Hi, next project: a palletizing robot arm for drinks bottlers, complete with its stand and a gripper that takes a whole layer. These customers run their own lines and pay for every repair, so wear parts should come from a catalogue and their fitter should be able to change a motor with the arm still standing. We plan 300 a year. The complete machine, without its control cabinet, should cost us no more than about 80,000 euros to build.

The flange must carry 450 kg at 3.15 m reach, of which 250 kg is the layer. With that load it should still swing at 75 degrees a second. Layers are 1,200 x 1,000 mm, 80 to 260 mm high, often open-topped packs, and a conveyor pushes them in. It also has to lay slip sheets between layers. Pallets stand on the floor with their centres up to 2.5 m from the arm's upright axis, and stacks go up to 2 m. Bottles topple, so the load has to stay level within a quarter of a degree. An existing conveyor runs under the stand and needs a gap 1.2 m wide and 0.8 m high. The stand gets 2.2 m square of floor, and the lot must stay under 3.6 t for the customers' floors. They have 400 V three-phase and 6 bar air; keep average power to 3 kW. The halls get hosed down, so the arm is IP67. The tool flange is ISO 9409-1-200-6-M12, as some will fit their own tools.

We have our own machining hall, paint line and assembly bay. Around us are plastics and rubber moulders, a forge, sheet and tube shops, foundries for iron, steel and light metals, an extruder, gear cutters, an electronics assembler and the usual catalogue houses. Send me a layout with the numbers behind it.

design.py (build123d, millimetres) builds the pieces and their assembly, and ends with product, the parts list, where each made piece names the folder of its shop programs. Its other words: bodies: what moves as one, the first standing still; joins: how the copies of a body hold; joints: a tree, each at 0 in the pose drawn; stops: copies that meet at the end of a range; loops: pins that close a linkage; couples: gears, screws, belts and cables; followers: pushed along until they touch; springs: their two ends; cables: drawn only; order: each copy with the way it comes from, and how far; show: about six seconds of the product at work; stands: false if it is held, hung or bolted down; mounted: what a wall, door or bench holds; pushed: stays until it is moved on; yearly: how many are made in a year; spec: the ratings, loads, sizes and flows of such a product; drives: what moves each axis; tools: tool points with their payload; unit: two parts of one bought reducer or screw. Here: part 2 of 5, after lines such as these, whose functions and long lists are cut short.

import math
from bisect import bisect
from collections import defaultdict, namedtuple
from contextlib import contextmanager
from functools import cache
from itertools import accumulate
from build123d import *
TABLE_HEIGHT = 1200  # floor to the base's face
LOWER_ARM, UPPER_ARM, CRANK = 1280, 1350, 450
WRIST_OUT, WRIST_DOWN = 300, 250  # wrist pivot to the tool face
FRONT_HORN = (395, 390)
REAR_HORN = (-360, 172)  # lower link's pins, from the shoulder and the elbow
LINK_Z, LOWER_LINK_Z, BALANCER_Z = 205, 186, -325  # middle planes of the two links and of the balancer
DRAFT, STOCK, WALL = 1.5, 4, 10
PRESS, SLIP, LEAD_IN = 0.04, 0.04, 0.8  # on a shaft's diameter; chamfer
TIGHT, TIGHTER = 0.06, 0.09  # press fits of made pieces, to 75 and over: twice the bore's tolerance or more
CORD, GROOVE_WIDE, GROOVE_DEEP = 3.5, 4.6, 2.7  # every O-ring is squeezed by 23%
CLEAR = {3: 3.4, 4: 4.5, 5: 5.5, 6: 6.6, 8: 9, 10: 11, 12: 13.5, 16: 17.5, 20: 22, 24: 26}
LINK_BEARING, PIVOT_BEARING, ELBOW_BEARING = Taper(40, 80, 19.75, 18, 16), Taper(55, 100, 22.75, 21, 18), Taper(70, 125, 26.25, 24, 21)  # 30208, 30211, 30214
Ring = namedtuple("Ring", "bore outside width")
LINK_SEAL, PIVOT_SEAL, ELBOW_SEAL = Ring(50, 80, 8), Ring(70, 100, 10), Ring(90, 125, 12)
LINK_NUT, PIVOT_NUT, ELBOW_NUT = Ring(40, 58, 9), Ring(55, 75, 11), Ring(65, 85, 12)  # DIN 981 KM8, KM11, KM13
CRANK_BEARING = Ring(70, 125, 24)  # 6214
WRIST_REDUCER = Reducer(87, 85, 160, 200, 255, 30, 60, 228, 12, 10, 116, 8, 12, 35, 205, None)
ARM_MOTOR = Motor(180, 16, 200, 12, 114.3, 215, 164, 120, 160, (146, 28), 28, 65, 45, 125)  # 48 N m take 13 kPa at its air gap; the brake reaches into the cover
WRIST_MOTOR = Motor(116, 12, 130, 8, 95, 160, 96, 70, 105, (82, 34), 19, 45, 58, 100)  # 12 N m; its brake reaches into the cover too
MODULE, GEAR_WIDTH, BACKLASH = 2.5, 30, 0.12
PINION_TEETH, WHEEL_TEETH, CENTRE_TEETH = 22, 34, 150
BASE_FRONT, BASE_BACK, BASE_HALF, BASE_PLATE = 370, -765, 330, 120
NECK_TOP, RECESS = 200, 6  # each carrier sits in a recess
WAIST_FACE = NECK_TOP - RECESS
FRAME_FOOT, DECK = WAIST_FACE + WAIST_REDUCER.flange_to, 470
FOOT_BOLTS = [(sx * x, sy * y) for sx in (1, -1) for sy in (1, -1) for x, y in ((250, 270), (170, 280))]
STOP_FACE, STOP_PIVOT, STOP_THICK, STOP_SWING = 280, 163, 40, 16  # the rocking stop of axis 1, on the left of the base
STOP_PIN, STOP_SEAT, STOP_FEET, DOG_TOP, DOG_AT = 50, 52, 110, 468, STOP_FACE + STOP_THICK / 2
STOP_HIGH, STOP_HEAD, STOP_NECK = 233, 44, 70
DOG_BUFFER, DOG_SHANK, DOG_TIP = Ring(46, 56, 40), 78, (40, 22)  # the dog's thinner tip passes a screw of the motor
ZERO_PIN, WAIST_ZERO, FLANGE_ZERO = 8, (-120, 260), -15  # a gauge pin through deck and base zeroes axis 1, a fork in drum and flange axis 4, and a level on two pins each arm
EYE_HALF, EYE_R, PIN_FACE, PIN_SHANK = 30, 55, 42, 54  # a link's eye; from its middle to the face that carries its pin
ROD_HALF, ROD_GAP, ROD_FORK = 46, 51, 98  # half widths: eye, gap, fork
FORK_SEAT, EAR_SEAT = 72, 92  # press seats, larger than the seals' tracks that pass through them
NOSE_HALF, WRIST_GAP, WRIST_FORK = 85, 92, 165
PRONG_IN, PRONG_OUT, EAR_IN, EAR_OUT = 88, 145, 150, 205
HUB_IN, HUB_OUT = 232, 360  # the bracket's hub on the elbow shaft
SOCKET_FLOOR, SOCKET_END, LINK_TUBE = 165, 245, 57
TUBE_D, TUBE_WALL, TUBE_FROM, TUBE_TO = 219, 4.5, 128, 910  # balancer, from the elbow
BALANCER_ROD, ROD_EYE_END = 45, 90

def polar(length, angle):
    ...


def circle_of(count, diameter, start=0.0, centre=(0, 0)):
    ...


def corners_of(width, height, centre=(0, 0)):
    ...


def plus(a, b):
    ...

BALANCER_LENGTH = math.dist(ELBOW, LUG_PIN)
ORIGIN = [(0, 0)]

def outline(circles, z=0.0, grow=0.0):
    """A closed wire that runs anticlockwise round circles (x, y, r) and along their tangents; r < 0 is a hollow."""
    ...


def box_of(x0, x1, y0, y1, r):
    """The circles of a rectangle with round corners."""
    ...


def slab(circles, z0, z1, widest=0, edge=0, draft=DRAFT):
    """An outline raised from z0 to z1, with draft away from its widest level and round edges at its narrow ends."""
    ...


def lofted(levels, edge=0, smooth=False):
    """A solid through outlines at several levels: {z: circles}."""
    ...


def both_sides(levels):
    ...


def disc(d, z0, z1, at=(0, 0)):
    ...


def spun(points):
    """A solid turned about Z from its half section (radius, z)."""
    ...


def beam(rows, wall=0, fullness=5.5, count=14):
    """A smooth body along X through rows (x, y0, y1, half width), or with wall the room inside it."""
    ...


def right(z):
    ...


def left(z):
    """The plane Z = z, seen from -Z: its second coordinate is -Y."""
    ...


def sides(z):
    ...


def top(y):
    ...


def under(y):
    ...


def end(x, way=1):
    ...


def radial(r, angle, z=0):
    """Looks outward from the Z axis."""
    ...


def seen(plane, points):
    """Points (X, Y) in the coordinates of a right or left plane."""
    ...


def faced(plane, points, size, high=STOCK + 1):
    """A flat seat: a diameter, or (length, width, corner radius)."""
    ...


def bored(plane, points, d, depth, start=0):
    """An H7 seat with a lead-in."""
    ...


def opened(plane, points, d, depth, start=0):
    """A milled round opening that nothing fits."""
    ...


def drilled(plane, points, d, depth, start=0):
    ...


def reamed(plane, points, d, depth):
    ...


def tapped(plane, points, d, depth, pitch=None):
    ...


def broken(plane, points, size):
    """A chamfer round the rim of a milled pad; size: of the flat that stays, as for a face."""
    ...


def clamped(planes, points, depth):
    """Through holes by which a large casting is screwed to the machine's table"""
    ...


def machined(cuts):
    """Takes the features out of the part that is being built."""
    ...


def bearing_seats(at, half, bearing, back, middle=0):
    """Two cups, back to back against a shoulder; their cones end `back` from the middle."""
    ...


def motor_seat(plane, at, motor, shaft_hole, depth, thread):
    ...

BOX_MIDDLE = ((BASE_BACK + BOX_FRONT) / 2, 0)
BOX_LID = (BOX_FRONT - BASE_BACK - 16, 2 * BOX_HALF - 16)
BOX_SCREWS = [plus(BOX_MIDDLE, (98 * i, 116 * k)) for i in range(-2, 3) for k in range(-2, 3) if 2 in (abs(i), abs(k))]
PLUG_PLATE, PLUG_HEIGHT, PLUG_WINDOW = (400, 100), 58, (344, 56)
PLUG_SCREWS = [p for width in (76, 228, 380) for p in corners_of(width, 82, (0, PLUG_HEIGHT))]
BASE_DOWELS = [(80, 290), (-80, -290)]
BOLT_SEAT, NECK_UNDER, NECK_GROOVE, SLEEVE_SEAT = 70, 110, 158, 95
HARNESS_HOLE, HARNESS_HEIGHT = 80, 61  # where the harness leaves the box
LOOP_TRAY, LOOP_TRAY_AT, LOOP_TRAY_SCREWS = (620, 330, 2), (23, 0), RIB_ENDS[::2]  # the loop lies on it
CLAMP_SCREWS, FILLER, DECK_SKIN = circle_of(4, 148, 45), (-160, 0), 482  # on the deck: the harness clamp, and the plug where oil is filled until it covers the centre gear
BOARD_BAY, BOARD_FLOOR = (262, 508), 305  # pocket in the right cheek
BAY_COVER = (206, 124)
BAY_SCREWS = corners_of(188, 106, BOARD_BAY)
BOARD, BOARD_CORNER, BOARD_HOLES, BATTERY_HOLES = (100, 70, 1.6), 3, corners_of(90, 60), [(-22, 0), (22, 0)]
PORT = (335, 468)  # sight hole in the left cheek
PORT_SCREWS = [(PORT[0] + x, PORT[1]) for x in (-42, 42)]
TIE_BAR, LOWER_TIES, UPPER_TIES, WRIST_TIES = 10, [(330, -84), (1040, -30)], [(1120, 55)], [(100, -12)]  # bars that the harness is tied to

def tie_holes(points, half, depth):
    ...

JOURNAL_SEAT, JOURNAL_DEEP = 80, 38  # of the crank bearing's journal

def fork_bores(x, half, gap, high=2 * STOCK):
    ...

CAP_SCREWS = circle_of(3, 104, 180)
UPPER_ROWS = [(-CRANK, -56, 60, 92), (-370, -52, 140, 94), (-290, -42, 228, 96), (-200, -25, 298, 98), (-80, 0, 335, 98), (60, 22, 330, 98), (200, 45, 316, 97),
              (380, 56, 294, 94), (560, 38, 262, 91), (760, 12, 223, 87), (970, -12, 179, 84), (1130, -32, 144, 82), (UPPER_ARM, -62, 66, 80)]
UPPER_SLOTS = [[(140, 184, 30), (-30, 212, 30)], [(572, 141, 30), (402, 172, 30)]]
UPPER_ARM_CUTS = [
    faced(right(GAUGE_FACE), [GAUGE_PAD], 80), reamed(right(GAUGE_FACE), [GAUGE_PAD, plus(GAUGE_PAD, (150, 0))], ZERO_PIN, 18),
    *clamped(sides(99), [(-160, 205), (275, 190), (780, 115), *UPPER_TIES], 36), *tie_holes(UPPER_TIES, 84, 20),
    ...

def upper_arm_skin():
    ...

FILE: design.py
def upper_arm_gaps(grow=0):
    """Where the lower arm and the parallel rod swing."""
    elbow = [(0, 0, 106), (-230, -30, 30), (-230, -130, 30), (300, -130, 30), (300, -10, 30)]
    tail = [(-CRANK, 0, 80), (-530, -10, 30), (-530, -100, 30), (-170, -100, 30)]
    return [slab([(x, y, r + grow) for x, y, r in circles], -half - grow, half + grow, 0, 4 + grow) for circles, half in ((elbow, EAR_IN), (tail, ROD_GAP))]


@cache
def upper_arm_room():
    with BuildPart() as room:
        add(beam([(-340, -44, 152, 95), (-290, -42, 208, 96), (-200, -25, 289, 98), *UPPER_ROWS[4:-1], (1270, -50, 92, 81)], WALL - 2, count=18))
        add(upper_arm_gaps(14), mode=Mode.SUBTRACT)
        for gap in upper_arm_gaps():
            add(gap)
        add([slab(slot, -140, 140) for slot in UPPER_SLOTS])
        add(slab(box_of(50, 190, 0, 150, 30), -52, 52, 0, 20))  # the harness enters here
        add(slab(box_of(1170, 1255, 40, 190, 26), -36, 36, 0, 20))  # and leaves here
    return room.part


def make_upper_arm():
    with BuildPart() as part:
        add(upper_arm_skin())
        add(upper_arm_room(), mode=Mode.SUBTRACT)
        machined(UPPER_ARM_CUTS)
    return part.part


# ================================================================ Levelling bracket, link eyes and wrist housing
BRACKET_Z = LINK_Z + PIN_FACE + 30  # its web
BRACKET_RIM, BRACKET_FLANKS = 20, (-24, 66)  # the rim's width, and its two edges from the web: both links pull beside the web, so it is deep on the outer side
BRACKET_BOSS, BRACKET_SEAT = BRACKET_Z + BRACKET_FLANKS[1] + 4, BRACKET_Z + 28  # where the pins' bosses end, and the seats in them
HUB_MIDDLE, HUB_HALF = (HUB_IN + HUB_OUT) / 2, (HUB_OUT - HUB_IN) / 2
BRACKET_PINS = [(FRONT_HORN, LINK_Z + PIN_FACE), (REAR_HORN, LOWER_LINK_Z + PIN_FACE)]
BRACKET_CUTS = [
    *clamped([right(BRACKET_Z + 6)], [(256, 284), (0, 150), (-210, 140)], 14),
    faced(right(HUB_OUT), ORIGIN, 160), faced(left(HUB_IN), ORIGIN, 160),
    broken(right(HUB_OUT), ORIGIN, 134), broken(left(HUB_IN), ORIGIN, 136), *(broken(left(z), seen(left(0), [p]), 82) for p, z in BRACKET_PINS),
    *bearing_seats((0, 0), HUB_HALF, PIVOT_BEARING, HUB_HALF - PIVOT_SEAL.width - 1, HUB_MIDDLE),
    opened(right(BRACKET_BOSS), [p for p, _ in BRACKET_PINS], LINK_BEARING.bore + 4, BRACKET_BOSS - BRACKET_SEAT),
    *(cut for p, z in BRACKET_PINS for cut in (faced(left(z), seen(left(0), [p]), 104), bored(left(z), seen(left(0), [p]), LINK_BEARING.bore, BRACKET_SEAT + 2 - z)))]


@cache
def bracket_skin():
    plan = [(0, 0, 80), (1000, -640, -1100), (*FRONT_HORN, 50), (-170, 740, -520), (*REAR_HORN, 50)]
    with BuildPart() as skin:
        add(slab(plan, *(BRACKET_Z + flank for flank in BRACKET_FLANKS), BRACKET_Z, 5))
        for side, flank, draft in zip((-1, 1), BRACKET_FLANKS, (6, 3)):  # a web inside a rim
            mouth = BRACKET_Z + flank + 6 * side
            add(slab([(x, y, r - BRACKET_RIM) for x, y, r in plan], *sorted((BRACKET_Z + 6 * side, mouth)), mouth, 5, draft), mode=Mode.SUBTRACT)
        add(slab([(0, 0, 70)], HUB_IN - STOCK, HUB_OUT + STOCK, BRACKET_Z))
        add([slab([(*polar(68, angle), 14)], BRACKET_Z, BRACKET_Z + BRACKET_FLANKS[1], BRACKET_Z) for angle in (0, 205)])  # they fill the sharp corners between hub and rim
        add([slab([(*p, 43)], z - STOCK, BRACKET_BOSS, BRACKET_Z) for p, z in BRACKET_PINS])
    return skin.part


def make_elbow_bracket():
    with BuildPart() as part:
        add(bracket_skin())
        machined(BRACKET_CUTS)
    return part.part


EYE_BACK = EYE_HALF - LINK_SEAL.width - 0.25  # from an eye's middle to the back of each cone
EYE_CUTS = [*(faced(p, ORIGIN, 116) for p in sides(EYE_HALF)), *bearing_seats((0, 0), EYE_HALF, LINK_BEARING, EYE_BACK)]
CROSS_PIN = SOCKET_END - 30
LINK_EYE_CUTS = [*EYE_CUTS, faced(end(SOCKET_END), ORIGIN, 90, 8), bored(end(SOCKET_END), ORIGIN, LINK_TUBE + 0.2, SOCKET_END - SOCKET_FLOOR), drilled(right(38), [(CROSS_PIN, 0)], 10, 77)]
ROD_EYE_CUTS = [*EYE_CUTS, faced(end(ROD_EYE_END), ORIGIN, 90, 8), tapped(end(ROD_EYE_END), ORIGIN, 20, 34)]


def eye_skin(shank):
    with BuildPart() as skin:
        add(slab([(0, 0, EYE_R)], -EYE_HALF - STOCK, EYE_HALF + STOCK))
        add(spun(shank).moved(end(0).location))
    return skin.part


def link_eye_skin():
    return eye_skin([(0, 30), (27, 30), (29, 70), (34.5, 140), (34.5, SOCKET_END + 3), (0, SOCKET_END + 5)])


def rod_eye_skin():
    return eye_skin([(0, 30), (28, 30), (28, ROD_EYE_END + 3), (0, ROD_EYE_END + 5)])


def make_link_eye():
    with BuildPart() as part:
        add(link_eye_skin())
        machined(LINK_EYE_CUTS)
    return part.part


def make_balancer_eye():
    with BuildPart() as part:
        add(rod_eye_skin())
        machined(ROD_EYE_CUTS)
    return part.part


HEAD_HALF = HUB_OUT + BALANCER_Z  # the balancer head's eye
HEAD_BACK = HEAD_HALF - PIVOT_SEAL.width - 1
BALANCER_HEAD_CUTS = [*(faced(p, ORIGIN, 136) for p in sides(HEAD_HALF)), *bearing_seats((0, 0), HEAD_HALF, PIVOT_BEARING, HEAD_BACK),
                      faced(end(TUBE_FROM + 6), ORIGIN, 245, 8), bored(end(TUBE_FROM + 6), ORIGIN, TUBE_D + 0.4, 6)]


@cache
def balancer_head_skin():
    with BuildPart() as skin:
        add(slab([(0, 0, 65)], -HEAD_HALF - STOCK, HEAD_HALF + STOCK))
        add(slab([(0, 0, 60), (92, -62, 14), (92, 62, 14)], -20, 20, 0, 6))
        add(spun([(0, 84), (50, 86), (92, 97), (112, 112), (116, 120), (116, TUBE_FROM + 14), (0, TUBE_FROM + 14)]).moved(end(0).location))
        add(slab(box_of(-90, TUBE_FROM + 11, -140, 140, 10), -130, 130), mode=Mode.INTERSECT)  # draft on the rim
    return skin.part


def balancer_head_room():
    return spun([(0, 106), (50, 107), (85, 115), (100, 126), (100, 170), (0, 174)]).moved(end(0).location)


def make_balancer_head():
    with BuildPart() as part:
        add(balancer_head_skin())
        add(balancer_head_room(), mode=Mode.SUBTRACT)
        machined(BALANCER_HEAD_CUTS)
    return part.part


FLANGE_THICK = 38
WRIST_FACE = -WRIST_DOWN + FLANGE_THICK - RECESS  # the wrist carrier's face
DRUM_FOOT, DRUM_TOP = WRIST_FACE + WRIST_REDUCER.flange_to, -100
DRUM_PLUGS = circle_of(4, 154, 0, (WRIST_OUT, 0))
WRIST_CUTS = [
    *clamped(sides(160), [*WRIST_TIES, (170, -75)], 18), *tie_holes(WRIST_TIES, 160, 18),
    *clamped([right(110)], [(350, 273), (296, -15)], 14),
    *clamped([top(DRUM_TOP + 2 * STOCK)], DRUM_PLUGS, 38), tapped(top(DRUM_TOP + 2 * STOCK), DRUM_PLUGS, 10, 15, 1),
    *fork_bores(0, WRIST_FORK, WRIST_GAP),
    tapped(left(-WRIST_FORK), CAP_SCREWS, 6, 14),
    faced(right(LINK_Z - PIN_FACE), [FRONT_HORN], 104), broken(right(LINK_Z - PIN_FACE), [FRONT_HORN], 85), *(broken(plane, ORIGIN, 122) for plane in sides(WRIST_FORK)),
    bored(right(LINK_Z - PIN_FACE), [FRONT_HORN], LINK_BEARING.bore, 70),
    faced(right(97), [plus(FRONT_HORN, (0, 64))], (100, 32, 12), 64),  # it stands on this flat while the drum is milled
    faced(under(DRUM_FOOT), [(WRIST_OUT, 0)], 440, 6.5), broken(under(DRUM_FOOT), [(WRIST_OUT, 0)], 262),
    bored(under(DRUM_FOOT), [(WRIST_OUT, 0)], WRIST_REDUCER.case, 28),
    tapped(under(DRUM_FOOT), circle_of(WRIST_REDUCER.case_screws, WRIST_REDUCER.case_circle, 0, (WRIST_OUT, 0)), 10, 24),
    reamed(Plane(top(0).location * Pos(WRIST_OUT, 0) * radial(132, FLANGE_ZERO, DRUM_FOOT + 14).location), ORIGIN, ZERO_PIN, 12),
    faced(top(DRUM_TOP), [(WRIST_OUT, 0)], (126, 126, 12)),
    *motor_seat(top(DRUM_TOP), (WRIST_OUT, 0), WRIST_MOTOR, 50, 28, 15)]


def wrist_channel(grow=0):
    """Each arm is hollow on its inner side"""
    return slab([(92, -12, 30 + grow), (172, -82, 22 + grow), (192, -10, 26 + grow)], -144 - grow, 144 + grow, 0, 8)


@cache
def wrist_housing_skin():
    with BuildPart() as skin:
        add(lofted(both_sides({0: [(0, 0, 72), (190, -120, 44), (320, -125, 36), (235, -5, 44)], 110: [(0, 0, 69), (190, -120, 41), (310, -125, 33), (232, -5, 41)],
                               160: [(0, 0, 67), (180, -116, 38), (225, -114, 30), (195, -8, 38)]}), 12))
        add(slab([(0, 0, 66)], -WRIST_FORK - STOCK, WRIST_FORK + STOCK))
        add(slab([(-90, -190, 20), (140, -190, 20), (180, -118, -20), (440, -78, 20), (440, 120, 20), (-90, 120, 20)], -WRIST_GAP, WRIST_GAP, 0, 5), mode=Mode.SUBTRACT)
        add(slab([(*FRONT_HORN, 54), (190, 0, 46), (305, -105, 38)], 98, 158, 0, 14))  # the horn
        add(wrist_channel(), mode=Mode.SUBTRACT)
        add(slab([(WRIST_OUT, 0, 132)], DRUM_FOOT - STOCK, DRUM_TOP + STOCK, -200, 18).moved(top(0).location))
        add(slab([(356, 288, 42), (236, 60, 38), (298, -30, 34)], 110, 170, 170, 8, 6), mode=Mode.SUBTRACT)
        add(slab([(*FRONT_HORN, 44)], 130, LINK_Z - PIN_FACE + STOCK))
    return skin.part


def wrist_room():
    return slab([(0, 0, WRIST_REDUCER.case / 2 - 2)], DRUM_FOOT - 30, DRUM_FOOT + 33, -300, 4).moved(top(0).location * Pos(WRIST_OUT, 0) * Rot(0, 0, 165))


def make_wrist_housing():
    with BuildPart() as part:
        add(wrist_housing_skin())
        add(wrist_room(), mode=Mode.SUBTRACT)
        machined(WRIST_CUTS)
    return part.part


# ================================================================ Turned pieces
# Steps of (diameter, length) from z = 0 up; threads: the pitch, by the number of the outside step.
Turned = namedtuple("Turned", "outside inside threads", defaults=((), {}))


def half_section(shape):
    """The corners (radius, z) of a turned piece, anticlockwise, with every outer corner chamfered."""
    def side(steps):
        tops = list(accumulate(length for _, length in steps))
        return list(dict.fromkeys((d / 2, z) for (d, length), top_z in zip(steps, tops) for z in (top_z - length, top_z)))
    outer = side(shape.outside)
    corners, section = outer + side(shape.inside or [(0, outer[-1][1])])[::-1], []
    for a, b, c in zip(corners[-1:] + corners, corners, corners[1:] + corners[:1]):
        proud = (b[0] - a[0]) * (c[1] - b[1]) > (b[1] - a[1]) * (c[0] - b[0])
        if proud and b[0] > 12 and min(math.dist(a, b), math.dist(b, c)) > 2.5 * LEAD_IN:
            section += [tuple(u + (v - u) * LEAD_IN / math.dist(b, n) for u, v in zip(b, n)) for n in (a, c)]
        else:
            section.append(b)
    return section


def turned(shape, cuts=()):
    with BuildPart() as part:
        with BuildSketch(Plane.XZ):
            Polygon(*half_section(shape), align=None)
        revolve(axis=Axis.Z)
        machined(cuts)
    return part.part


def cone_back(half):
    """From the middle of an eye to the back of a cone that lies behind a seal."""
    return half - PIVOT_SEAL.width - 1


def pivot_shaft(half, gap, fork):
    return Turned([(84, SHAFT_HEAD), (FORK_SEAT + TIGHT, fork - gap), (PIVOT_SEAL.bore, gap - cone_back(half)), (PIVOT_BEARING.bore, fork + cone_back(half) - 3), (PIVOT_NUT.bore, PIVOT_NUT.width + 6)], (), {4: 2})


def sleeve(*steps, bore=PIVOT_BEARING.bore):
    return Turned(list(steps), [(bore + SLIP, sum(length for _, length in steps))])


SHAFT_HEAD, CAP_SEAT = 6, 6
ELBOW_BACK, HUB_BACK = PRONG_OUT - ELBOW_SEAL.width - 1, HUB_MIDDLE - cone_back(HUB_HALF)  # from the arm's middle to the backs of the elbow's cones, and of the bracket's inner one
ELBOW_NUT_SEAT, ELBOW_STEP, ELBOW_END, END_THREAD = 212, 227, HUB_OUT + 1, 16
LINK_PIN = Turned([(LINK_BEARING.bore + TIGHT, PIN_SHANK), (LINK_SEAL.bore, PIN_FACE - EYE_BACK), (LINK_BEARING.bore, 2 * EYE_BACK - 3), (LINK_NUT.bore, LINK_NUT.width + 4)], (), {3: 1.5})
LINK_CAP = Turned([(LINK_BEARING.outside + TIGHTER, CAP_SEAT), (88, 7)], [(72, 10), (0, 3)])
ELBOW_CAP = Turned([(PIVOT_BEARING.outside + TIGHTER, CAP_SEAT), (112, 7)], [(90, 10), (0, 3)])
PIVOT_CAP = Turned([(122, 6), (88, 26)], [(80, 29), (0, 3)])
PIVOT_CAP_CUTS = [drilled(right(6), CAP_SCREWS, CLEAR[6], 7)]
ROD_SHAFT, WRIST_SHAFT = pivot_shaft(ROD_HALF, ROD_GAP, ROD_FORK), pivot_shaft(NOSE_HALF, WRIST_GAP, WRIST_FORK)
ROD_SLEEVE = sleeve((PIVOT_SEAL.bore - SLIP, ROD_FORK + 1 - cone_back(ROD_HALF)))
WRIST_SLEEVE = sleeve((PIVOT_SEAL.bore - SLIP, WRIST_FORK + 1 - cone_back(NOSE_HALF)))
# One shaft runs from the balancer through both elbow bearings to the bracket. It is pressed into the left ear up to its collar;
# its nut sets the bearings through a sleeve that slides in the right ear
ELBOW_SHAFT = Turned([(PIVOT_NUT.bore, END_THREAD), (PIVOT_BEARING.bore, 44), (PIVOT_SEAL.bore, 14), (104, 82), (EAR_SEAT + TIGHTER, EAR_OUT - EAR_IN), (ELBOW_SEAL.bore, EAR_IN - ELBOW_BACK),
                      (ELBOW_BEARING.bore, ELBOW_BACK + ELBOW_NUT_SEAT - 3), (ELBOW_NUT.bore, ELBOW_STEP - ELBOW_NUT_SEAT + 3),
                      (PIVOT_BEARING.bore, ELBOW_END - END_THREAD - ELBOW_STEP), (PIVOT_NUT.bore, END_THREAD)], (), {0: 2, 7: 2, 9: 2})
CENTRE_HOLE = 7  # depth of the 60 degree centre in each of its ends
ELBOW_SLEEVE = sleeve((ELBOW_SEAL.bore - SLIP, ELBOW_NUT_SEAT - ELBOW_BACK), bore=ELBOW_BEARING.bore)
BRACKET_SPACER = sleeve((PIVOT_SEAL.bore - SLIP, HUB_BACK - ELBOW_STEP))
CRANK_JOURNAL = Turned([(JOURNAL_SEAT + TIGHTER, JOURNAL_DEEP), (88, 12), (CRANK_BEARING.bore, CRANK_BEARING.width)], [(50, JOURNAL_DEEP + 36)])
SLEEVE_FOOT = WAIST_FACE - 25
CABLE_SLEEVE = Turned([(SLEEVE_SEAT + TIGHTER, 150), (ELBOW_SEAL.bore, DECK + 8 - SLEEVE_FOOT - 150)], [(HARNESS_HOLE, DECK + 8 - SLEEVE_FOOT)])
GROMMET, CLAMP_HIGH = 16, 28
HARNESS_CLAMP = Turned([(164, 6), (106, CLAMP_HIGH - 6)], [(94, CLAMP_HIGH - GROMMET), (HARNESS_HOLE, GROMMET)])
HARNESS_CLAMP_CUTS = [drilled(right(6), CLAMP_SCREWS, CLEAR[6], 7)]
STOP_SHAFT = Turned([(STOP_PIN - 0.1, STOP_SEAT + STOP_THICK + 1), (64, 6)])
STOP_DOG = Turned([(DOG_TIP[0] - 0.1, DOG_TIP[1]), (STOP_PIN - 0.1, DOG_SHANK - DOG_TIP[1]), (DOG_BUFFER.bore, DOG_BUFFER.width)])
TUBE_BORE = TUBE_D - 2 * TUBE_WALL
GUIDE_RING, SPRING_PILOT = Ring(190, TUBE_BORE - 1, 12), 146  # the ring lies between a shoulder and the spring
PISTON = Turned([(TUBE_BORE - 4, 13.5), (GUIDE_RING.bore + TIGHTER, GUIDE_RING.width + 0.5), (SPRING_PILOT, 12)], [(CLEAR[20], 30), (BALANCER_ROD + 0.1, 8)])
ROD_BUSH, ROD_WIPER, VENT_AT = Ring(BALANCER_ROD, 55, 36), Ring(BALANCER_ROD, 55, 7), (0, -55)  # the greased tube is sealed, and breathes through a membrane
PISTON_CUTS = [drilled(left(0), [VENT_AT], 8, 39)]
END_PLATE_AT, END_PLATE_THICK, END_RING_AT, END_SCREW_AT, END_RING = 825, 44, 16.3, 31, 204  # the O-ring lies inside the screws
MOUTH_BORE, MOUTH_AT, MOUTH_LEAD = TUBE_BORE + 2, 24, 4  # the tube's mouth is bored wider, so that the O-ring passes window and screw holes untouched
END_PLATE = Turned([(SPRING_PILOT, 10), (TUBE_BORE - 0.4, MOUTH_AT - 10), (MOUTH_BORE - 0.4, END_PLATE_THICK - MOUTH_AT)], [(ROD_BUSH.outside, END_PLATE_THICK)])
RADIAL = [radial(0, 22.5 + 45 * k) for k in range(8)]
END_PLATE_CUTS = [*(tapped(p.offset(MOUTH_BORE / 2), [(END_SCREW_AT, 0)], 10, 21) for p in RADIAL),
                  tapped(right(END_PLATE_THICK), [VENT_AT], 12, 13, 1.5), drilled(right(END_PLATE_THICK), [VENT_AT], 8, END_PLATE_THICK + 1)]
TOOL_CIRCLE, TOOL_PILOT = 200, 125  # ISO 9409-1-200-6-M12
TOOL_BOLTS, TOOL_PIN = circle_of(6, TOOL_CIRCLE, 30), [polar(TOOL_CIRCLE / 2, 0)]
CARRIER_SCREWS = circle_of(WRIST_REDUCER.bolts, WRIST_REDUCER.circle - 18)
TOOL_FLANGE = Turned([(250, 26), (180, FLANGE_THICK - 26)], [(TOOL_PILOT, 21), (50, FLANGE_THICK - 21 - RECESS), (WRIST_REDUCER.carrier, RECESS)])
TOOL_FLANGE_CUTS = [tapped(left(0), TOOL_BOLTS, 12, 30), reamed(left(0), TOOL_PIN, 12, 14), drilled(right(FLANGE_THICK - RECESS), CARRIER_SCREWS, CLEAR[12], 12),
                    reamed(radial(125, FLANGE_ZERO, 13), ORIGIN, ZERO_PIN, 12)]
JOINT_CIRCLE, JOINT_PILOT = 160, 100  # the rotary joint: ISO 9409-1-160-6-M10
SPACER_D, SPACER_HIGH, SPACER_RIM = 236, 26, 12
TOOL_SPACER = Turned([(JOINT_CIRCLE + 20, SPACER_HIGH - SPACER_RIM), (SPACER_D, SPACER_RIM), (TOOL_PILOT - SLIP, 6)], [(JOINT_PILOT, SPACER_HIGH + 6)])
TOOL_SPACER_CUTS = [drilled(right(SPACER_HIGH), TOOL_BOLTS, CLEAR[12], SPACER_RIM + 1), reamed(right(SPACER_HIGH), TOOL_PIN, 12, SPACER_RIM + 2),
                    tapped(left(0), circle_of(6, JOINT_CIRCLE), 10, SPACER_HIGH + 4), reamed(left(0), seen(left(0), [polar(JOINT_CIRCLE / 2, 90)]), 10, 12)]


def make_link_pin():
    return turned(LINK_PIN)


def make_link_cap():
    return turned(LINK_CAP)


def make_elbow_cap():
    return turned(ELBOW_CAP)


def make_pivot_cap():
    return turned(PIVOT_CAP, PIVOT_CAP_CUTS)


def make_rod_shaft():
    return turned(ROD_SHAFT)


def make_wrist_shaft():
    return turned(WRIST_SHAFT)


def make_rod_sleeve():
    return turned(ROD_SLEEVE)


def make_wrist_sleeve():
    return turned(WRIST_SLEEVE)


def make_bracket_spacer():
    return turned(BRACKET_SPACER)


def make_elbow_shaft():
    centre = spun([(0, -CENTRE_HOLE), (CENTRE_HOLE * math.tan(math.radians(30)), 0), (0, 0)])
    with BuildPart() as part:
        add(turned(ELBOW_SHAFT))
        add([centre.moved(face.location) for face in (left(0), right(2 * ELBOW_END))], mode=Mode.SUBTRACT)
    return part.part


def make_elbow_sleeve():
    return turned(ELBOW_SLEEVE)


def make_crank_journal():
    return turned(CRANK_JOURNAL)


def make_cable_sleeve():
    return turned(CABLE_SLEEVE)


def make_harness_clamp():
    return turned(HARNESS_CLAMP, HARNESS_CLAMP_CUTS)


def make_stop_shaft():
    return turned(STOP_SHAFT)


def make_stop_dog():
    return turned(STOP_DOG)


def make_spring_plate():
    return turned(PISTON, PISTON_CUTS)


def make_balancer_end():
    with BuildPart() as part:
        add(turned(END_PLATE, END_PLATE_CUTS))
        add(spun(corners_of(GROOVE_DEEP, GROOVE_WIDE, ((TUBE_BORE - GROOVE_DEEP) / 2, END_RING_AT))), mode=Mode.SUBTRACT)
    return part.part


def make_tool_flange():
    return turned(TOOL_FLANGE, TOOL_FLANGE_CUTS)


def make_tool_spacer():
    return turned(TOOL_SPACER, TOOL_SPACER_CUTS)


# ================================================================ Gears
KEY, KEY_HIGH, KEYWAY_HIGH = 8, 3, 3.3  # DIN 6885 on the 28 shafts


def gear_outline(teeth, module=MODULE, over=0):
    """Involute teeth of 20 degrees, the first one on +X; over: how far they run on past their tips."""
    pitch, angle = module * teeth / 2, math.radians(20)
    base, root, tip = pitch * math.cos(angle), pitch - 1.25 * module, pitch + module + over
    involute = lambda r: math.tan(math.acos(min(base / r, 1))) - math.acos(min(base / r, 1))
    half = lambda r: (math.pi * module / 2 - BACKLASH) / (2 * pitch) + involute(pitch) - involute(r)
    point = lambda r, k, side: (*polar(r, 360 * k / teeth + side * math.degrees(half(r))), 0)
    foot, edges = max(base, root), []
    for k in range(teeth):
        for side in (-1, 1):
            edges.append(Edge.make_three_point_arc(*(point(r, k, side) for r in (foot, 0.6 * foot + 0.4 * tip, tip))))
            edges += [Edge.make_line(point(root, k, side), point(foot, k, side))] if foot > root else []
        edges += [Edge.make_three_point_arc(*(point(tip, k, side) for side in (-1, 0, 1))), Edge.make_line(point(root, k, 1), point(root, k + 1, -1))]
    return Face(Wire(edges))


def gear_blank(teeth):
    return Turned([(MODULE * (teeth + 2), GEAR_WIDTH)], [(ARM_MOTOR.shaft, GEAR_WIDTH)])


def keyed_gear(teeth):
    with BuildPart() as part:
        extrude(gear_outline(teeth, MODULE, 0.2), GEAR_WIDTH, dir=(0, 0, 1))
        add(turned(gear_blank(teeth)), mode=Mode.INTERSECT)
        with BuildSketch():
            Rectangle(ARM_MOTOR.shaft / 2 + KEYWAY_HIGH, KEY, align=(Align.MIN, Align.CENTER))
        extrude(amount=GEAR_WIDTH, mode=Mode.SUBTRACT)
    return part.part


def make_motor_pinion():
    return keyed_gear(PINION_TEETH)


def make_input_wheel():
    return keyed_gear(WHEEL_TEETH)


# ================================================================ Sawn stock, along Z from 0
Sawn = namedtuple("Sawn", "section length cuts", defaults=((),))


def box_tube(w, h, wall):
    return {"type": "box", "w": w, "h": h, "wall": wall, "r": 2 * wall}


def sawn(bar):
    s = bar.section
    with BuildPart() as part:
        with BuildSketch():
            if s["type"] == "box":
                RectangleRounded(s["w"], s["h"], s["r"])
                RectangleRounded(s["w"] - 2 * s["wall"], s["h"] - 2 * s["wall"], s["r"] - s["wall"], mode=Mode.SUBTRACT)
            elif s["type"] == "angle":
                Rectangle(s["w"], s["wall"], align=Align.MIN)
                Rectangle(s["wall"], s["h"], align=Align.MIN)
            elif s["type"] == "polygon":
                add(s["profile"]())
            else:
                Circle(s["d"] / 2)
                if s["type"] == "tube":
                    Circle(s["d"] / 2 - s["wall"], mode=Mode.SUBTRACT)
        extrude(amount=bar.length)
        machined(bar.cuts)
    return part.part


def vented(w, h, wall, length):
    """A tube that will be welded shut at both ends, with its vent."""
    return Sawn(box_tube(w, h, wall), length, [drilled(end(w / 2), [(0, length / 2)], 6, wall + 1)])


def tapped_rod(d, length, thread, depth, ends=2):
    return Sawn({"type": "round", "d": d}, length, [tapped(p, ORIGIN, thread, depth) for p in (left(0), right(length))[:ends]])


def link_tube(centres):
    length, pin = centres - 2 * SOCKET_FLOOR - 2, CROSS_PIN - SOCKET_FLOOR - 1
    return Sawn({"type": "tube", "d": LINK_TUBE, "wall": 4}, length, [drilled(top(LINK_TUBE / 2), [(0, -pin), (0, pin - length)], 10, LINK_TUBE + 1)])


LOWER_LINK_TUBE, UPPER_LINK_TUBE = link_tube(LOWER_ARM), link_tube(UPPER_ARM)
TUBE_WINDOW, TUBE_WINDOW_AT, TUBE_WINDOW_DEEP, TUBE_WINDOW_TURN = (100, 28, 12), TUBE_TO - TUBE_FROM - 25, 18, -45  # in the skirt that shields the rod, outside the sealed room
BALANCER_TUBE = Sawn({"type": "tube", "d": TUBE_D, "wall": TUBE_WALL}, TUBE_TO - TUBE_FROM,
                     [*(drilled(p.offset(TUBE_D / 2), [(END_PLATE_AT + END_SCREW_AT - TUBE_FROM, 0)], CLEAR[10], TUBE_WALL + 1) for p in RADIAL),
                      faced(end(TUBE_D / 2 - TUBE_WINDOW_DEEP), [(0, TUBE_WINDOW_AT)], TUBE_WINDOW, TUBE_WINDOW_DEEP + 1)])
PULL_ROD = tapped_rod(BALANCER_ROD, 700, 20, 40)
ROD_TOP = BALANCER_LENGTH - ROD_EYE_END - PULL_ROD.length
SPRING_D, SPRING_WIRE, SPRING_COILS, SPRING_FREE = 198, 25, 12, 790  # 62 N/mm, 8 to 23 kN
SPRING_FROM, SPRING_TO = ROD_TOP - 4, END_PLATE_AT + 10
LOWER_TIE_BAR, UPPER_TIE_BAR, WRIST_TIE_BAR = (Sawn({"type": "round", "d": TIE_BAR}, length) for length in (278, 163, 318))


def make_lower_tie_bar():
    return sawn(LOWER_TIE_BAR)


def make_upper_tie_bar():
    return sawn(UPPER_TIE_BAR)


def make_wrist_tie_bar():
    return sawn(WRIST_TIE_BAR)


def make_lower_link_tube():
    return sawn(LOWER_LINK_TUBE)


def make_upper_link_tube():
    return sawn(UPPER_LINK_TUBE)


MOUTH_DEEP = TUBE_TO - END_PLATE_AT - MOUTH_AT


def make_balancer_tube():
    mouth = [(0, -MOUTH_DEEP - MOUTH_LEAD), (TUBE_BORE / 2, -MOUTH_DEEP - MOUTH_LEAD), (MOUTH_BORE / 2, -MOUTH_DEEP), (MOUTH_BORE / 2, 0), (0, 0)]
    with BuildPart() as part:
        add(sawn(BALANCER_TUBE))
        add(spun(mouth).moved(Pos(0, 0, BALANCER_TUBE.length)), mode=Mode.SUBTRACT)
    return part.part


def make_balancer_rod():
    return sawn(PULL_ROD)


def make_balancer_spring():
    """The coil is drawn as its envelope, and its ends are ground flat"""
    return sawn(Sawn({"type": "tube", "d": SPRING_D, "wall": SPRING_WIRE}, SPRING_TO - SPRING_FROM))


# ================================================================ Covers and the stop of axis 1
COVER, BAY_COVER_THICK, PLUG_PLATE_THICK, STANDOFF = 3, 6, 6, 10
GASKET_SHEET, GASKET = 2, 1.6  # the plug plate's rubber: free, and under the plate
FOAM_SHEET, FOAM = 3, 2  # closed-cell EPDM under the two covers, which takes 0.1 MPa to squeeze
FOAM_STOP = Ring(6.4, 10, FOAM)  # each screw of these covers is tightened on one
BUTTONS = [(-110, y) for y in (-75, -25, 25, 75)]  # brake release, on the box's lid
GUARD_AT, GUARD_THICK, GUARD_SCREWS = (BUTTONS[0][0], 0), 12, [(0, -102), (0, 102)]  # each button lies 7 deep in a hole that takes only a finger
PLUGS, PLUG_HOLES, AIR_INLET = [(-100, 0), (52, 0)], corners_of(130, 32), (152, 0)  # size 24 B bulkhead housings


def local(points, origin):
    return [(x - origin[0], y - origin[1]) for x, y in points]


def panel(size, thick, holes=(), windows=(), corner=8, cuts=()):
    """A flat piece; holes: (diameter, points); windows: (length, width, corner radius, points)."""
    with BuildPart() as part:
        with BuildSketch():
            RectangleRounded(*size, corner)
            for d, points in holes:
                with Locations(*points):
                    Circle(d / 2, mode=Mode.SUBTRACT)
            for *window, points in windows:
                with Locations(*points):
                    RectangleRounded(*window, mode=Mode.SUBTRACT)
        extrude(amount=thick)
        machined(cuts)
    return part.part

def make_box_lid():
    return panel(BOX_LID, COVER, [(CLEAR[6], local(BOX_SCREWS, BOX_MIDDLE)), (16.2, BUTTONS), (CLEAR[3], BOARD_HOLES), (CLEAR[4], [plus(GUARD_AT, p) for p in GUARD_SCREWS])], corner=22)


GUARD_CUTS = [tapped(left(0), GUARD_SCREWS, 4, GUARD_THICK + 2)]


def make_button_guard(cuts=GUARD_CUTS):
    return panel((44, 224), GUARD_THICK, [(22, local(BUTTONS, GUARD_AT))], cuts=cuts)


def make_box_gasket():
    return panel((416, 488), FOAM_SHEET, [(FOAM_STOP.outside, local(BOX_SCREWS, BOX_MIDDLE))], [(362, 436, 30, ORIGIN)], 12)


PLUG_PLATE_CUTS = [tapped(right(PLUG_PLATE_THICK), [plus(p, h) for p in PLUGS for h in PLUG_HOLES], 4, 8), tapped(right(PLUG_PLATE_THICK), [AIR_INLET], 16, 9, 1.5)]


def make_plug_plate(cuts=PLUG_PLATE_CUTS):
    return panel(PLUG_PLATE, PLUG_PLATE_THICK, [(CLEAR[6], local(PLUG_SCREWS, (0, PLUG_HEIGHT)))], [(112, 36, 4, PLUGS)], cuts=cuts)


def make_plug_gasket():
    return panel(PLUG_PLATE, GASKET_SHEET, [(CLEAR[6], local(PLUG_SCREWS, (0, PLUG_HEIGHT)))], [(*plus(PLUG_WINDOW, (6, 6)), 14, ORIGIN)])


def make_bay_cover():
    return panel(BAY_COVER, BAY_COVER_THICK, [(CLEAR[6], local(BAY_SCREWS, BOARD_BAY))])


def make_bay_gasket():
    return panel(BAY_COVER, FOAM_SHEET, [(FOAM_STOP.outside, local(BAY_SCREWS, BOARD_BAY))], [(172, 88, 10, ORIGIN)])


def make_harness_tray():
    return panel(LOOP_TRAY[:2], LOOP_TRAY[2], [(CLEAR[6], local(LOOP_TRAY_SCREWS, LOOP_TRAY_AT))], corner=30)


def make_port_cover():
    return panel((108, 58), COVER, [(CLEAR[6], local(PORT_SCREWS, PORT))], corner=28)


STOP_CUTS = [drilled(right(STOP_THICK), ORIGIN, STOP_PIN + 0.5, STOP_THICK + 2)]


def make_waist_stop(cuts=STOP_CUTS):
    """It rocks until a foot meets the base, so that axis 1 stops at 182 degrees either way. It bears the drive's peak torque. In a crash its neck bends at 17 kN m
    and takes 10 kJ before the head slips under the dog, against 8 kJ with full load, reach and speed."""
    toe, root, corner, (cos, sin) = 16, 45, 10, polar(1, STOP_SWING)
    half = [(STOP_FEET, (BASE_PLATE + toe + STOP_FEET * sin - STOP_PIVOT) / cos, toe), (STOP_NECK / 2 + root, 85, -root), (STOP_HEAD / 2 - corner, STOP_HIGH - corner, corner)]
    with BuildPart() as part:
        extrude(Face(outline([(0, 0, 41), *half, *((-x, y, r) for x, y, r in reversed(half))])), STOP_THICK, dir=(0, 0, 1))
        machined(cuts)
    return part.part


def make_measurement_board():
    return panel(BOARD[:2], BOARD[2], [(3.2, BOARD_HOLES)], corner=BOARD_CORNER)


def make_brake_board():
    return panel(BOARD[:2], BOARD[2], [(3.2, BOARD_HOLES)], corner=BOARD_CORNER)


# ================================================================ Table
TABLE_X, TABLE_Y, TABLE_MIDDLE, LEG = 1800, 1800, (0, 85), 150
TOP_PLATE, TOP_PLATE_AT, FOOT_THICK, LEG_CAP = (740, 1200, 40), (0, 190), 20, 6
BED_WIDE, BED_DEEP = 680, 3  # the base's bed, milled flat after welding
BED, PLATE_BEVEL = TOP_PLATE[2] - BED_DEEP, BED_DEEP + 1  # the flame-cut edges are bevelled deeper than the bed
BEAM_TOP, BEARER_Y = TABLE_HEIGHT - BED, (-215, 215, 690)
LEGS, ANCHORS = corners_of(TABLE_X - LEG, TABLE_Y - LEG, TABLE_MIDDLE), corners_of(230, 230)
TABLE_LEG = vented(LEG, LEG, 6, BEAM_TOP - FOOT_THICK - LEG_CAP)
SIDE_BEAM, SIDE_RAIL = vented(120, 120, 6, TABLE_Y - 2 * LEG), vented(120, 100, 5, TABLE_Y - 2 * LEG)
END_BEAM, END_RAIL, BEARER = vented(LEG, 100, 5, TABLE_X - 2 * LEG), vented(100, 150, 5, TABLE_X - 2 * LEG), vented(LEG, 250, 6, TABLE_X - 240)


def on_table(points):
    """Points of the base, on the top plate."""
    return local([(y, -x) for x, y in points], TOP_PLATE_AT)


TOP_PLATE_CUTS = [*clamped([right(TOP_PLATE[2])], [p for length in (400, 1000) for p in corners_of(BED_WIDE + 28, length)], TOP_PLATE[2] + 1),
                  faced(right(BED), ORIGIN, (BED_WIDE, TOP_PLATE[1] + 40, 12), BED_DEEP), tapped(right(BED), on_table(FOOT_BOLTS), 24, BED + 7), reamed(right(BED), on_table(BASE_DOWELS), 20, 22)]


def make_table_leg():
    return sawn(TABLE_LEG)


def make_side_beam():
    return sawn(SIDE_BEAM)


def make_side_rail():
    return sawn(SIDE_RAIL)


def make_end_beam():
    return sawn(END_BEAM)


def make_end_rail():
    return sawn(END_RAIL)


def make_bearer():
    return sawn(BEARER)


def make_leg_cap():
    return panel((LEG - 4, LEG - 4), LEG_CAP, corner=10)


def make_foot_plate():
    return panel((300, 300), FOOT_THICK, [(CLEAR[20], ANCHORS)], corner=20)


def top_plate_blank():
    return panel(TOP_PLATE[:2], TOP_PLATE[2], windows=[(360, 900, 60, ORIGIN)], corner=28)


def make_top_plate():
    with BuildPart() as part:
        add(top_plate_blank())
        chamfer(part.faces().filter_by(Plane.XY).edges(), PLATE_BEVEL)
        machined(TOP_PLATE_CUTS)
    return part.part


# ================================================================ Layer gripper (origin on the tool face, axes as the product's)
PLATE_X, PLATE_THICK, PLATE_SIZE, PLATE_MIDDLE = 730, 12, (1320, 720), -405
PROFILE, PROFILE_PORTS = 80, corners_of(60, 60)
BEAM_Z = -100
CROSS_BEAMS = [(-170, BEAM_Z), (170, BEAM_Z), (-590, BEAM_Z), (590, BEAM_Z)]
BEAM_PAD, PAD_SCREWS = (460, 90), [(y, z) for y in (-70, 0, 70) for _, z in PROFILE_PORTS[:2]]
ADAPTER, ADAPTER_BOLTS = (480, 420, 20), corners_of(160, 340) + corners_of(420, 340)
# Power, signals and air cross axis 4 in a rotary joint, which stands between the two middle beams on the adapter plate under them
JOINT_D, JOINT_CORE, JOINT_FOOT = 244, 190, BEAM_Z - PROFILE / 2
JOINT_BOLTS, JOINT_DOWELS = circle_of(6, JOINT_CIRCLE, 30), circle_of(2, JOINT_CIRCLE)
JOINT_DECK, JOINT_BLOCK, JOINT_INLETS, JOINT_OUTLETS = -30, 24, [(18, 158), (-18, 158)], [(0, -25), (0, 25)]  # each pair: for the cable's plug and for the hose
STAY_ANGLE, STAY_R, STAY_THICK, STAY_WIDE = 135, 140, 4, 36  # the torque arm holds the joint's housing to the wrist
STAY_TOP, STAY_SCREWS = FLANGE_THICK - RECESS + WRIST_REDUCER.flange_from, [polar(WRIST_REDUCER.case_circle / 2, a) for a in (15, -15)]
STAY_HOLE = STAY_TOP - JOINT_DECK + JOINT_BLOCK / 2
STAY_DROP, STAY_SEAT = STAY_HOLE + 11, radial(STAY_R, STAY_ANGLE, STAY_TOP - STAY_HOLE)
CONTROL_BOX, CONTROL_BOX_AT = (200, 620, 170), (-370, -90)
CONTROL_BOLTS = [(CONTROL_BOX_AT[0], y) for y, _ in CROSS_BEAMS[:2]]
TOOL_SOCKETS = [(-330, -25), (-330, 25)]  # under the control box: for the cable's plug and for the hose
RAIL_Z, RAIL_LENGTH, RAIL_HIGH, CARRIAGES, CARRIAGE_HOLES = -710, 1270, 30, (-585, -505), corners_of(36, 32)  # size 20 profile rail
RAIL_HOLES, RAIL_STOPS = range(-600, 601, 60), [(y, RAIL_Z + 17) for y in (-632, 642)]
FLOOR_Z, FLOOR_HALF, FLOOR_LENGTH, FLOOR_THICK = -638, PLATE_X - RAIL_HIGH, 1260, 3  # close under boards and flap, for layers 70 to 295 high
FLOOR_WIDE, RIB_SIDE, RUNNER_WALL = 2 * FLOOR_HALF - 28, 40, 5
RUNNER_TOP = FLOOR_Z + RUNNER_WALL
STRIPPER_FACE, STRIPPER_BOARD, STRIPPER_SECTION = 460, (1270, 130), (60, 30)  # a layer of 1,200 x 1,000 stands between it and the shut flap
STRIPPER_AT, STRIPPER_PORTS, STRIPPER_SCREWS = (STRIPPER_FACE + COVER + STRIPPER_SECTION[0] / 2, -604), [(-19, 0), (19, 0)], range(-600, 601, 300)
STRIPPER_MIDDLE = FLOOR_Z + 6 + STRIPPER_BOARD[1] / 2
FLOOR_STROKE = FLOOR_LENGTH / 2 + STRIPPER_FACE + 10  # the floor's edge ends behind the stripper
RIBS, RUNNER_BOLTS, RUNNER_BOLT_IN = range(-580, 581, 290), (-545, -255, -35, 35, 255, 545), 28
RACK_MODULE, RACK_TEETH, RACK_WIDE, RACK_SIDE, RACK_Z, RACK_SCREWS = 2, 30, 16, 20, -655, [(7, y) for y in range(-540, 541, 216)]  # one rack on each runner
DRIVE_AT = (600, RACK_Z + RACK_SIDE - RACK_MODULE + RACK_MODULE * RACK_TEETH / 2)  # the tube that carries both pinions
DRIVE_PIN_X, STUB_X, ROLLER_D = FLOOR_HALF - 6, 680, 22
ROLLER_AT = (DRIVE_AT[0], RACK_Z - ROLLER_D / 2 - 0.05)  # under each pinion a roller keeps the rack in mesh and carries the floor's back
REGULATOR_AT, REGULATOR_SCREWS = (600, -195), [(-15, 0), (15, 0)]
HOSE_CLIP_AT, HOSE_CLIP_SCREW, HOSE_OUT, WINDOW_LUG = (170, -250), (26, 0), 16, (-120, -228)  # on each side plate: the clip of the hoses' sleeve, and a screw in the middle window's corner
CLAMP_Z, CLAMP_GUIDES, CLAMP_STROKE, CLAMP_CYLINDER = -565, (-110, 110), 50, 95
CLAMP_BOARD, CLAMP_BOARD_AT = (980, 180, 8), (-45, CLAMP_Z + 30)  # it reaches from the shut flap to the stripper
CLAMP_X, CYLINDER_HOLES, GUIDE_HOLES = PLATE_X - CLAMP_CYLINDER - 7, corners_of(38, 38), circle_of(4, 43, 45)
FLAP_SHAFT_AT, FLAP_UNIT_HOLES, FLAP_ARMS, FLAP_DROP = (-560, -240), corners_of(64, 64), (-580, -170, 170, 580), 350
FLAP_TUBE, FLAP_WALL, FLAP_ARM_THICK, BLADE, BLADE_FACE = 60.3, 4, 4, (1220, 310, 3), 10
# The flap is drawn open. Shut it stands upright and presses with 228 N m, which is 650 N at its edge; the cylinder's end lock then holds twice that, also without air.
FLAP_LEVER, LEVER_THICK, LEVER_DIP, FLAP_STROKE, FLAP_OPEN = 100, 15, 50, 125, 80
LEVER_PIN = plus(FLAP_SHAFT_AT, polar(FLAP_LEVER, -LEVER_DIP))
FLAP_CYLINDER, FLAP_CYLINDER_AT, FLAP_FACE = 210, (-145, LEVER_PIN[0]), -110  # its length, its axis and its front face
FLAP_BORE, FLAP_BARREL, CLEVIS_PIN = 80, 96, 16
FLAP_PLATE, TRUNNION_HIGH, TRUNNION_OUT, TRUNNION_GRIP, TRUNNION_SCREWS = 12, 20, 67, 29, [(0, -21), (0, 21)]
TRUNNION_Z = BEAM_Z + PROFILE / 2 + FLAP_PLATE + TRUNNION_HIGH
FLAP_PLATE_BOLTS = [(x, CROSS_BEAMS[2][0]) for x, _ in ADAPTER_BOLTS[2::4]]
# The cups' arms are drawn hanging. They swing in under the floor, where the four cups take a slip sheet near its corners, and out of the way while a layer is set down.
CUP_PIVOT, CUP_REACH, CUP_CRANK, CUP_ARM_THICK, CUP_SWING = (800, -790), 240, 45, 16, 90
CUPS, CUP_BOLTS, CUP_SHELF, SWIVEL_FACE = (-490, 200), (270, 450), -752, 330
CUP_PINS, SWIVEL_SCREWS = (*CUPS, SWIVEL_FACE - 18), corners_of(56, 36)
HANGER_Y, HANGER_THICK, HANGER_BACK, HANGER_SCREWS, CUP_BUSH = -285, 16, 22, (RAIL_Z, -750), Ring(20, 23, 16.5)


def beam_profile():
    """An 80 square extrusion with a screw port in each corner."""
    with BuildSketch() as profile:
        RectangleRounded(PROFILE, PROFILE, 4)
        RectangleRounded(PROFILE - 6, 44, 2, mode=Mode.SUBTRACT)
        RectangleRounded(44, PROFILE - 6, 2, mode=Mode.SUBTRACT)
        fillet([v for v in profile.vertices() if abs(abs(v.X) - 22) + abs(abs(v.Y) - 22) < 0.01], 8)
        with Locations(*PROFILE_PORTS):
            Circle(3, mode=Mode.SUBTRACT)
    return profile.sketch


def stripper_profile():
    """An extrusion with two screw ports."""
    with BuildSketch() as profile:
        RectangleRounded(*STRIPPER_SECTION, 3)
        RectangleRounded(24, 24, 3, mode=Mode.SUBTRACT)
        with Locations(*STRIPPER_PORTS):
            Circle(3, mode=Mode.SUBTRACT)
    return profile.sketch


def pinned(d, wall, length, pins, seats):
    """A tube with reamed seats in its ends, and cross holes for 6 mm spring pins."""
    return Sawn({"type": "tube", "d": d, "wall": wall}, length, [*seats, drilled(end(d / 2), [(0, z) for z in pins], 6, d + 1)])


BEAM_HOLES = sorted({x + PLATE_X for x, _ in ADAPTER_BOLTS + CONTROL_BOLTS})
CRUSH_SLEEVE = Sawn({"type": "tube", "d": 16, "wall": 2.5}, PROFILE - 3)  # each bolt clamps through one
CROSS_BEAM = Sawn({"type": "polygon", "profile": beam_profile}, 2 * PLATE_X,
                  [*(tapped(p, PROFILE_PORTS, 8, 24) for p in (left(0), right(2 * PLATE_X))),
                   drilled(top(PROFILE / 2), [(0, -z) for z in BEAM_HOLES], CLEAR[10], 4), drilled(under(-PROFILE / 2), [(0, z) for z in BEAM_HOLES], 16.2, 4)])
STRIPPER_BEAM = Sawn({"type": "polygon", "profile": stripper_profile}, 2 * PLATE_X,
                     [*(tapped(p, STRIPPER_PORTS, 8, 24) for p in (left(0), right(2 * PLATE_X))), tapped(end(-STRIPPER_SECTION[0] / 2, -1), [(0, x + PLATE_X) for x in STRIPPER_SCREWS], 6, 20)])
GUIDE_ROD = tapped_rod(20, 175, 8, 20, 1)
FLOOR_RIB = Sawn(box_tube(RIB_SIDE, RIB_SIDE, 2), FLOOR_WIDE - 12)
RUNNER = Sawn({"type": "angle", "w": 50, "h": 100, "wall": RUNNER_WALL}, FLOOR_LENGTH,
              [drilled(end(0, -1), [*((RAIL_Z + b - RUNNER_TOP, FLOOR_LENGTH / 2 + side * (y + a)) for side in (1, -1) for y in CARRIAGES for a, b in CARRIAGE_HOLES),
                                    *((RACK_Z + up - RUNNER_TOP, FLOOR_LENGTH / 2 + y) for up, y in RACK_SCREWS)], CLEAR[5], RUNNER_WALL + 1),
               drilled(under(0), [(RUNNER_BOLT_IN, FLOOR_LENGTH / 2 + y) for y in RUNNER_BOLTS], CLEAR[6], RUNNER_WALL + 1)])
SHAFT_LENGTH = 2 * PLATE_X - 20
DRIVE_TUBE = pinned(25, 3, SHAFT_LENGTH, [SHAFT_LENGTH / 2 + side * DRIVE_PIN_X for side in (1, -1)], [reamed(p, ORIGIN, 20, 45) for p in (left(0), right(SHAFT_LENGTH))])
DRIVE_STUB, DRIVE_STUB_CUTS = Turned([(19, 3), (20 - SLIP, PLATE_THICK + 80), (19, 3)]), [drilled(end(10), [(0, DRIVE_PIN_X - STUB_X)], 6, 21)]
FLAP_SHAFT = Sawn({"type": "tube", "d": FLAP_TUBE, "wall": FLAP_WALL}, SHAFT_LENGTH)
FLAP_JOURNAL = Turned([(FLAP_TUBE - 2 * FLAP_WALL - 0.5, 12), (FLAP_TUBE - 0.3, 4), (20 - SLIP / 2, PLATE_THICK + 41)])
CUP_SHAFT_FROM = CUPS[0] - 15
CUP_SHAFT_LENGTH = SWIVEL_FACE - 5 - CUP_SHAFT_FROM
CUP_SHAFT = pinned(CUP_BUSH.bore, 4, CUP_SHAFT_LENGTH, [y - CUP_SHAFT_FROM for y in CUP_PINS], [reamed(right(CUP_SHAFT_LENGTH), ORIGIN, 14, 30)])
CUP_OUT = CUP_PIVOT[0] - PLATE_X - PLATE_THICK
CUP_BRACKET = Sawn({"type": "angle", "w": 120, "h": 60, "wall": 8}, 240,
                   [drilled(end(0, -1), [(CUP_SHELF - RAIL_Z, z) for z in (30, 210)], CLEAR[8], 9), drilled(under(0), [plus((CUP_OUT, 120), p) for p in SWIVEL_SCREWS], CLEAR[6], 9)])


def make_cross_beam():
    return sawn(CROSS_BEAM)


def make_crush_sleeve():
    return sawn(CRUSH_SLEEVE)


def make_stripper_beam():
    return sawn(STRIPPER_BEAM)


def make_drive_tube():
    return sawn(DRIVE_TUBE)


def make_drive_stub():
    return turned(DRIVE_STUB, DRIVE_STUB_CUTS)


def make_guide_rod():
    return sawn(GUIDE_ROD)


def make_floor_rib():
    return sawn(FLOOR_RIB)


def make_floor_runner():
    return sawn(RUNNER)


def make_flap_shaft():
    return sawn(FLAP_SHAFT)


def make_flap_journal():
    return turned(FLAP_JOURNAL)


def make_cup_shaft():
    return sawn(CUP_SHAFT)


def make_cup_bracket():
    return sawn(CUP_BRACKET)


def mirrored(points):
    return [(side * y, z) for y, z in points for side in (1, -1)]


SIDE_PLATE_CUTS = [
    tapped(right(PLATE_THICK), [(y, RAIL_Z) for y in RAIL_HOLES] + [plus((y, CLAMP_Z), p) for y in CLAMP_GUIDES for p in GUIDE_HOLES], 5, PLATE_THICK + 2),
    tapped(right(PLATE_THICK), [WINDOW_LUG, plus(HOSE_CLIP_AT, HOSE_CLIP_SCREW), *((y, RAIL_Z) for y in CUP_BOLTS), *((HANGER_Y, z) for z in HANGER_SCREWS), *(plus((0, BEAM_Z), p) for p in PAD_SCREWS)], 8, PLATE_THICK + 3),
    tapped(right(PLATE_THICK), [plus(FLAP_SHAFT_AT, p) for p in FLAP_UNIT_HOLES], 10, PLATE_THICK + 4),
    drilled(right(PLATE_THICK), [plus((0, CLAMP_Z), p) for p in CYLINDER_HOLES] + [plus(REGULATOR_AT, p) for p in REGULATOR_SCREWS], CLEAR[6], PLATE_THICK + 1),
    drilled(right(PLATE_THICK), [plus(b, p) for b in CROSS_BEAMS for p in PROFILE_PORTS] + [plus(STRIPPER_AT, p) for p in STRIPPER_PORTS], CLEAR[8], PLATE_THICK + 1),
    drilled(right(PLATE_THICK), [plus(DRIVE_AT, p) for p in FLAP_UNIT_HOLES], CLEAR[10], PLATE_THICK + 1),
    reamed(right(PLATE_THICK), [*RAIL_STOPS, ROLLER_AT], 12, PLATE_THICK + 2)]


def make_side_plate(cuts=SIDE_PLATE_CUTS):
    with BuildPart() as part:
        with BuildSketch():
            with Locations((0, PLATE_MIDDLE)):
                RectangleRounded(*PLATE_SIZE, 35)
            for side in (1, -1):
                with BuildSketch(mode=Mode.SUBTRACT) as window:
                    corners = [(235, -190), (235, -500), (310, -520), (320, -580), (530, -580), (530, -305), (505, -280), (505, -190)]
                    Polygon(*[(side * y, z) for y, z in corners][::side], align=None)
                    fillet(window.vertices(), 22)
            with BuildSketch(mode=Mode.SUBTRACT) as window:
                Polygon((-140, -502), (140, -502), (140, -198), (-80, -198), (-80, -265), (-140, -265), align=None)
                fillet(window.vertices(), 25)
            for length, width, turn, points in ((215, 44, 0, [(415, -105)]), (270, 42, 90, [(600, -440)]), (140, 50, 0, [(y, -668) for y in (90, 270, 450)]),
                                                (205, 20, 0, [(160, -738)]), (170, 20, 0, [(400, -738)])):
                with Locations(*mirrored(points)):
                    SlotOverall(length, width, turn, mode=Mode.SUBTRACT)
            for length, width, point in ((310, 14, (130, -163)), (114, 16, (-209, CLAMP_Z)), (78, 20, (-570, -738))):
                with Locations(point):
                    SlotOverall(length, width, mode=Mode.SUBTRACT)
            with Locations(FLAP_SHAFT_AT, DRIVE_AT, *((y, CLAMP_Z) for y in (0, *CLAMP_GUIDES))):
                Circle(16.25, mode=Mode.SUBTRACT)
            with Locations(*CROSS_BEAMS[2:]):
                Circle(8, mode=Mode.SUBTRACT)
        extrude(amount=PLATE_THICK)
        machined(cuts)
    return part.part


ADAPTER_CUTS = [drilled(right(ADAPTER[2]), JOINT_BOLTS, CLEAR[10], 21), reamed(right(ADAPTER[2]), JOINT_DOWELS, 10, 12), tapped(right(ADAPTER[2]), ADAPTER_BOLTS, 10, 24)]


def make_adapter_plate(cuts=ADAPTER_CUTS):
    return panel(ADAPTER[:2], ADAPTER[2], [(110, ORIGIN)], [(70, 230, 25, [(175, 0), (-175, 0)])], 25, cuts)


def stay_plan(tip):
    """It lies under two of the wrist reducer's screws, and narrows outward along X."""
    with BuildSketch() as plan:
        half = [(88, 42), (120, 42), (STAY_R - 9, STAY_WIDE / 2), (tip, STAY_WIDE / 2)]
        Polygon(*((x, -y) for x, y in half), *reversed(half), align=None)
        Circle(WRIST_REDUCER.case / 2 + 2, mode=Mode.SUBTRACT)
        with Locations(*STAY_SCREWS):
            Circle(CLEAR[10] / 2, mode=Mode.SUBTRACT)
    return plan.sketch


def make_torque_arm():
    t, out = STAY_THICK, STAY_R + STAY_THICK
    with BuildPart() as part:
        with BuildSketch(Plane.XZ) as side:
            Polygon((80, 0), (80, -t), (STAY_R, -t), (STAY_R, -STAY_DROP), (out, -STAY_DROP), (out, 0), align=None)
            for corner, radius in (((STAY_R, -t), 1.5 * t), ((out, 0), 2.5 * t)):
                fillet(side.vertices().sort_by_distance(corner)[0], radius)
        extrude(amount=50, both=True)
        extrude(stay_plan(out + 1), STAY_DROP, dir=(0, 0, -1), mode=Mode.INTERSECT)
        add(disc(CLEAR[8], STAY_R, out, (0, -STAY_HOLE)).moved(end(0).location), mode=Mode.SUBTRACT)
    return part.part


def make_beam_pad():
    return panel(BEAM_PAD, COVER, [(CLEAR[8], PAD_SCREWS + [plus((y, 0), p) for y, _ in CROSS_BEAMS[:2] for p in PROFILE_PORTS])])


def make_stripper_board():
    return panel(STRIPPER_BOARD, COVER, [(CLEAR[6], [(x, STRIPPER_AT[1] - STRIPPER_MIDDLE) for x in STRIPPER_SCREWS])])


FLOOR_BOLTS = mirrored([(FLOOR_HALF - RUNNER_BOLT_IN, y) for y in RUNNER_BOLTS])


def make_floor_sheet():
    """Its slots let each runner find its carriages."""
    return panel((FLOOR_WIDE, FLOOR_LENGTH), FLOOR_THICK, windows=[(14, CLEAR[6], 3, FLOOR_BOLTS)])
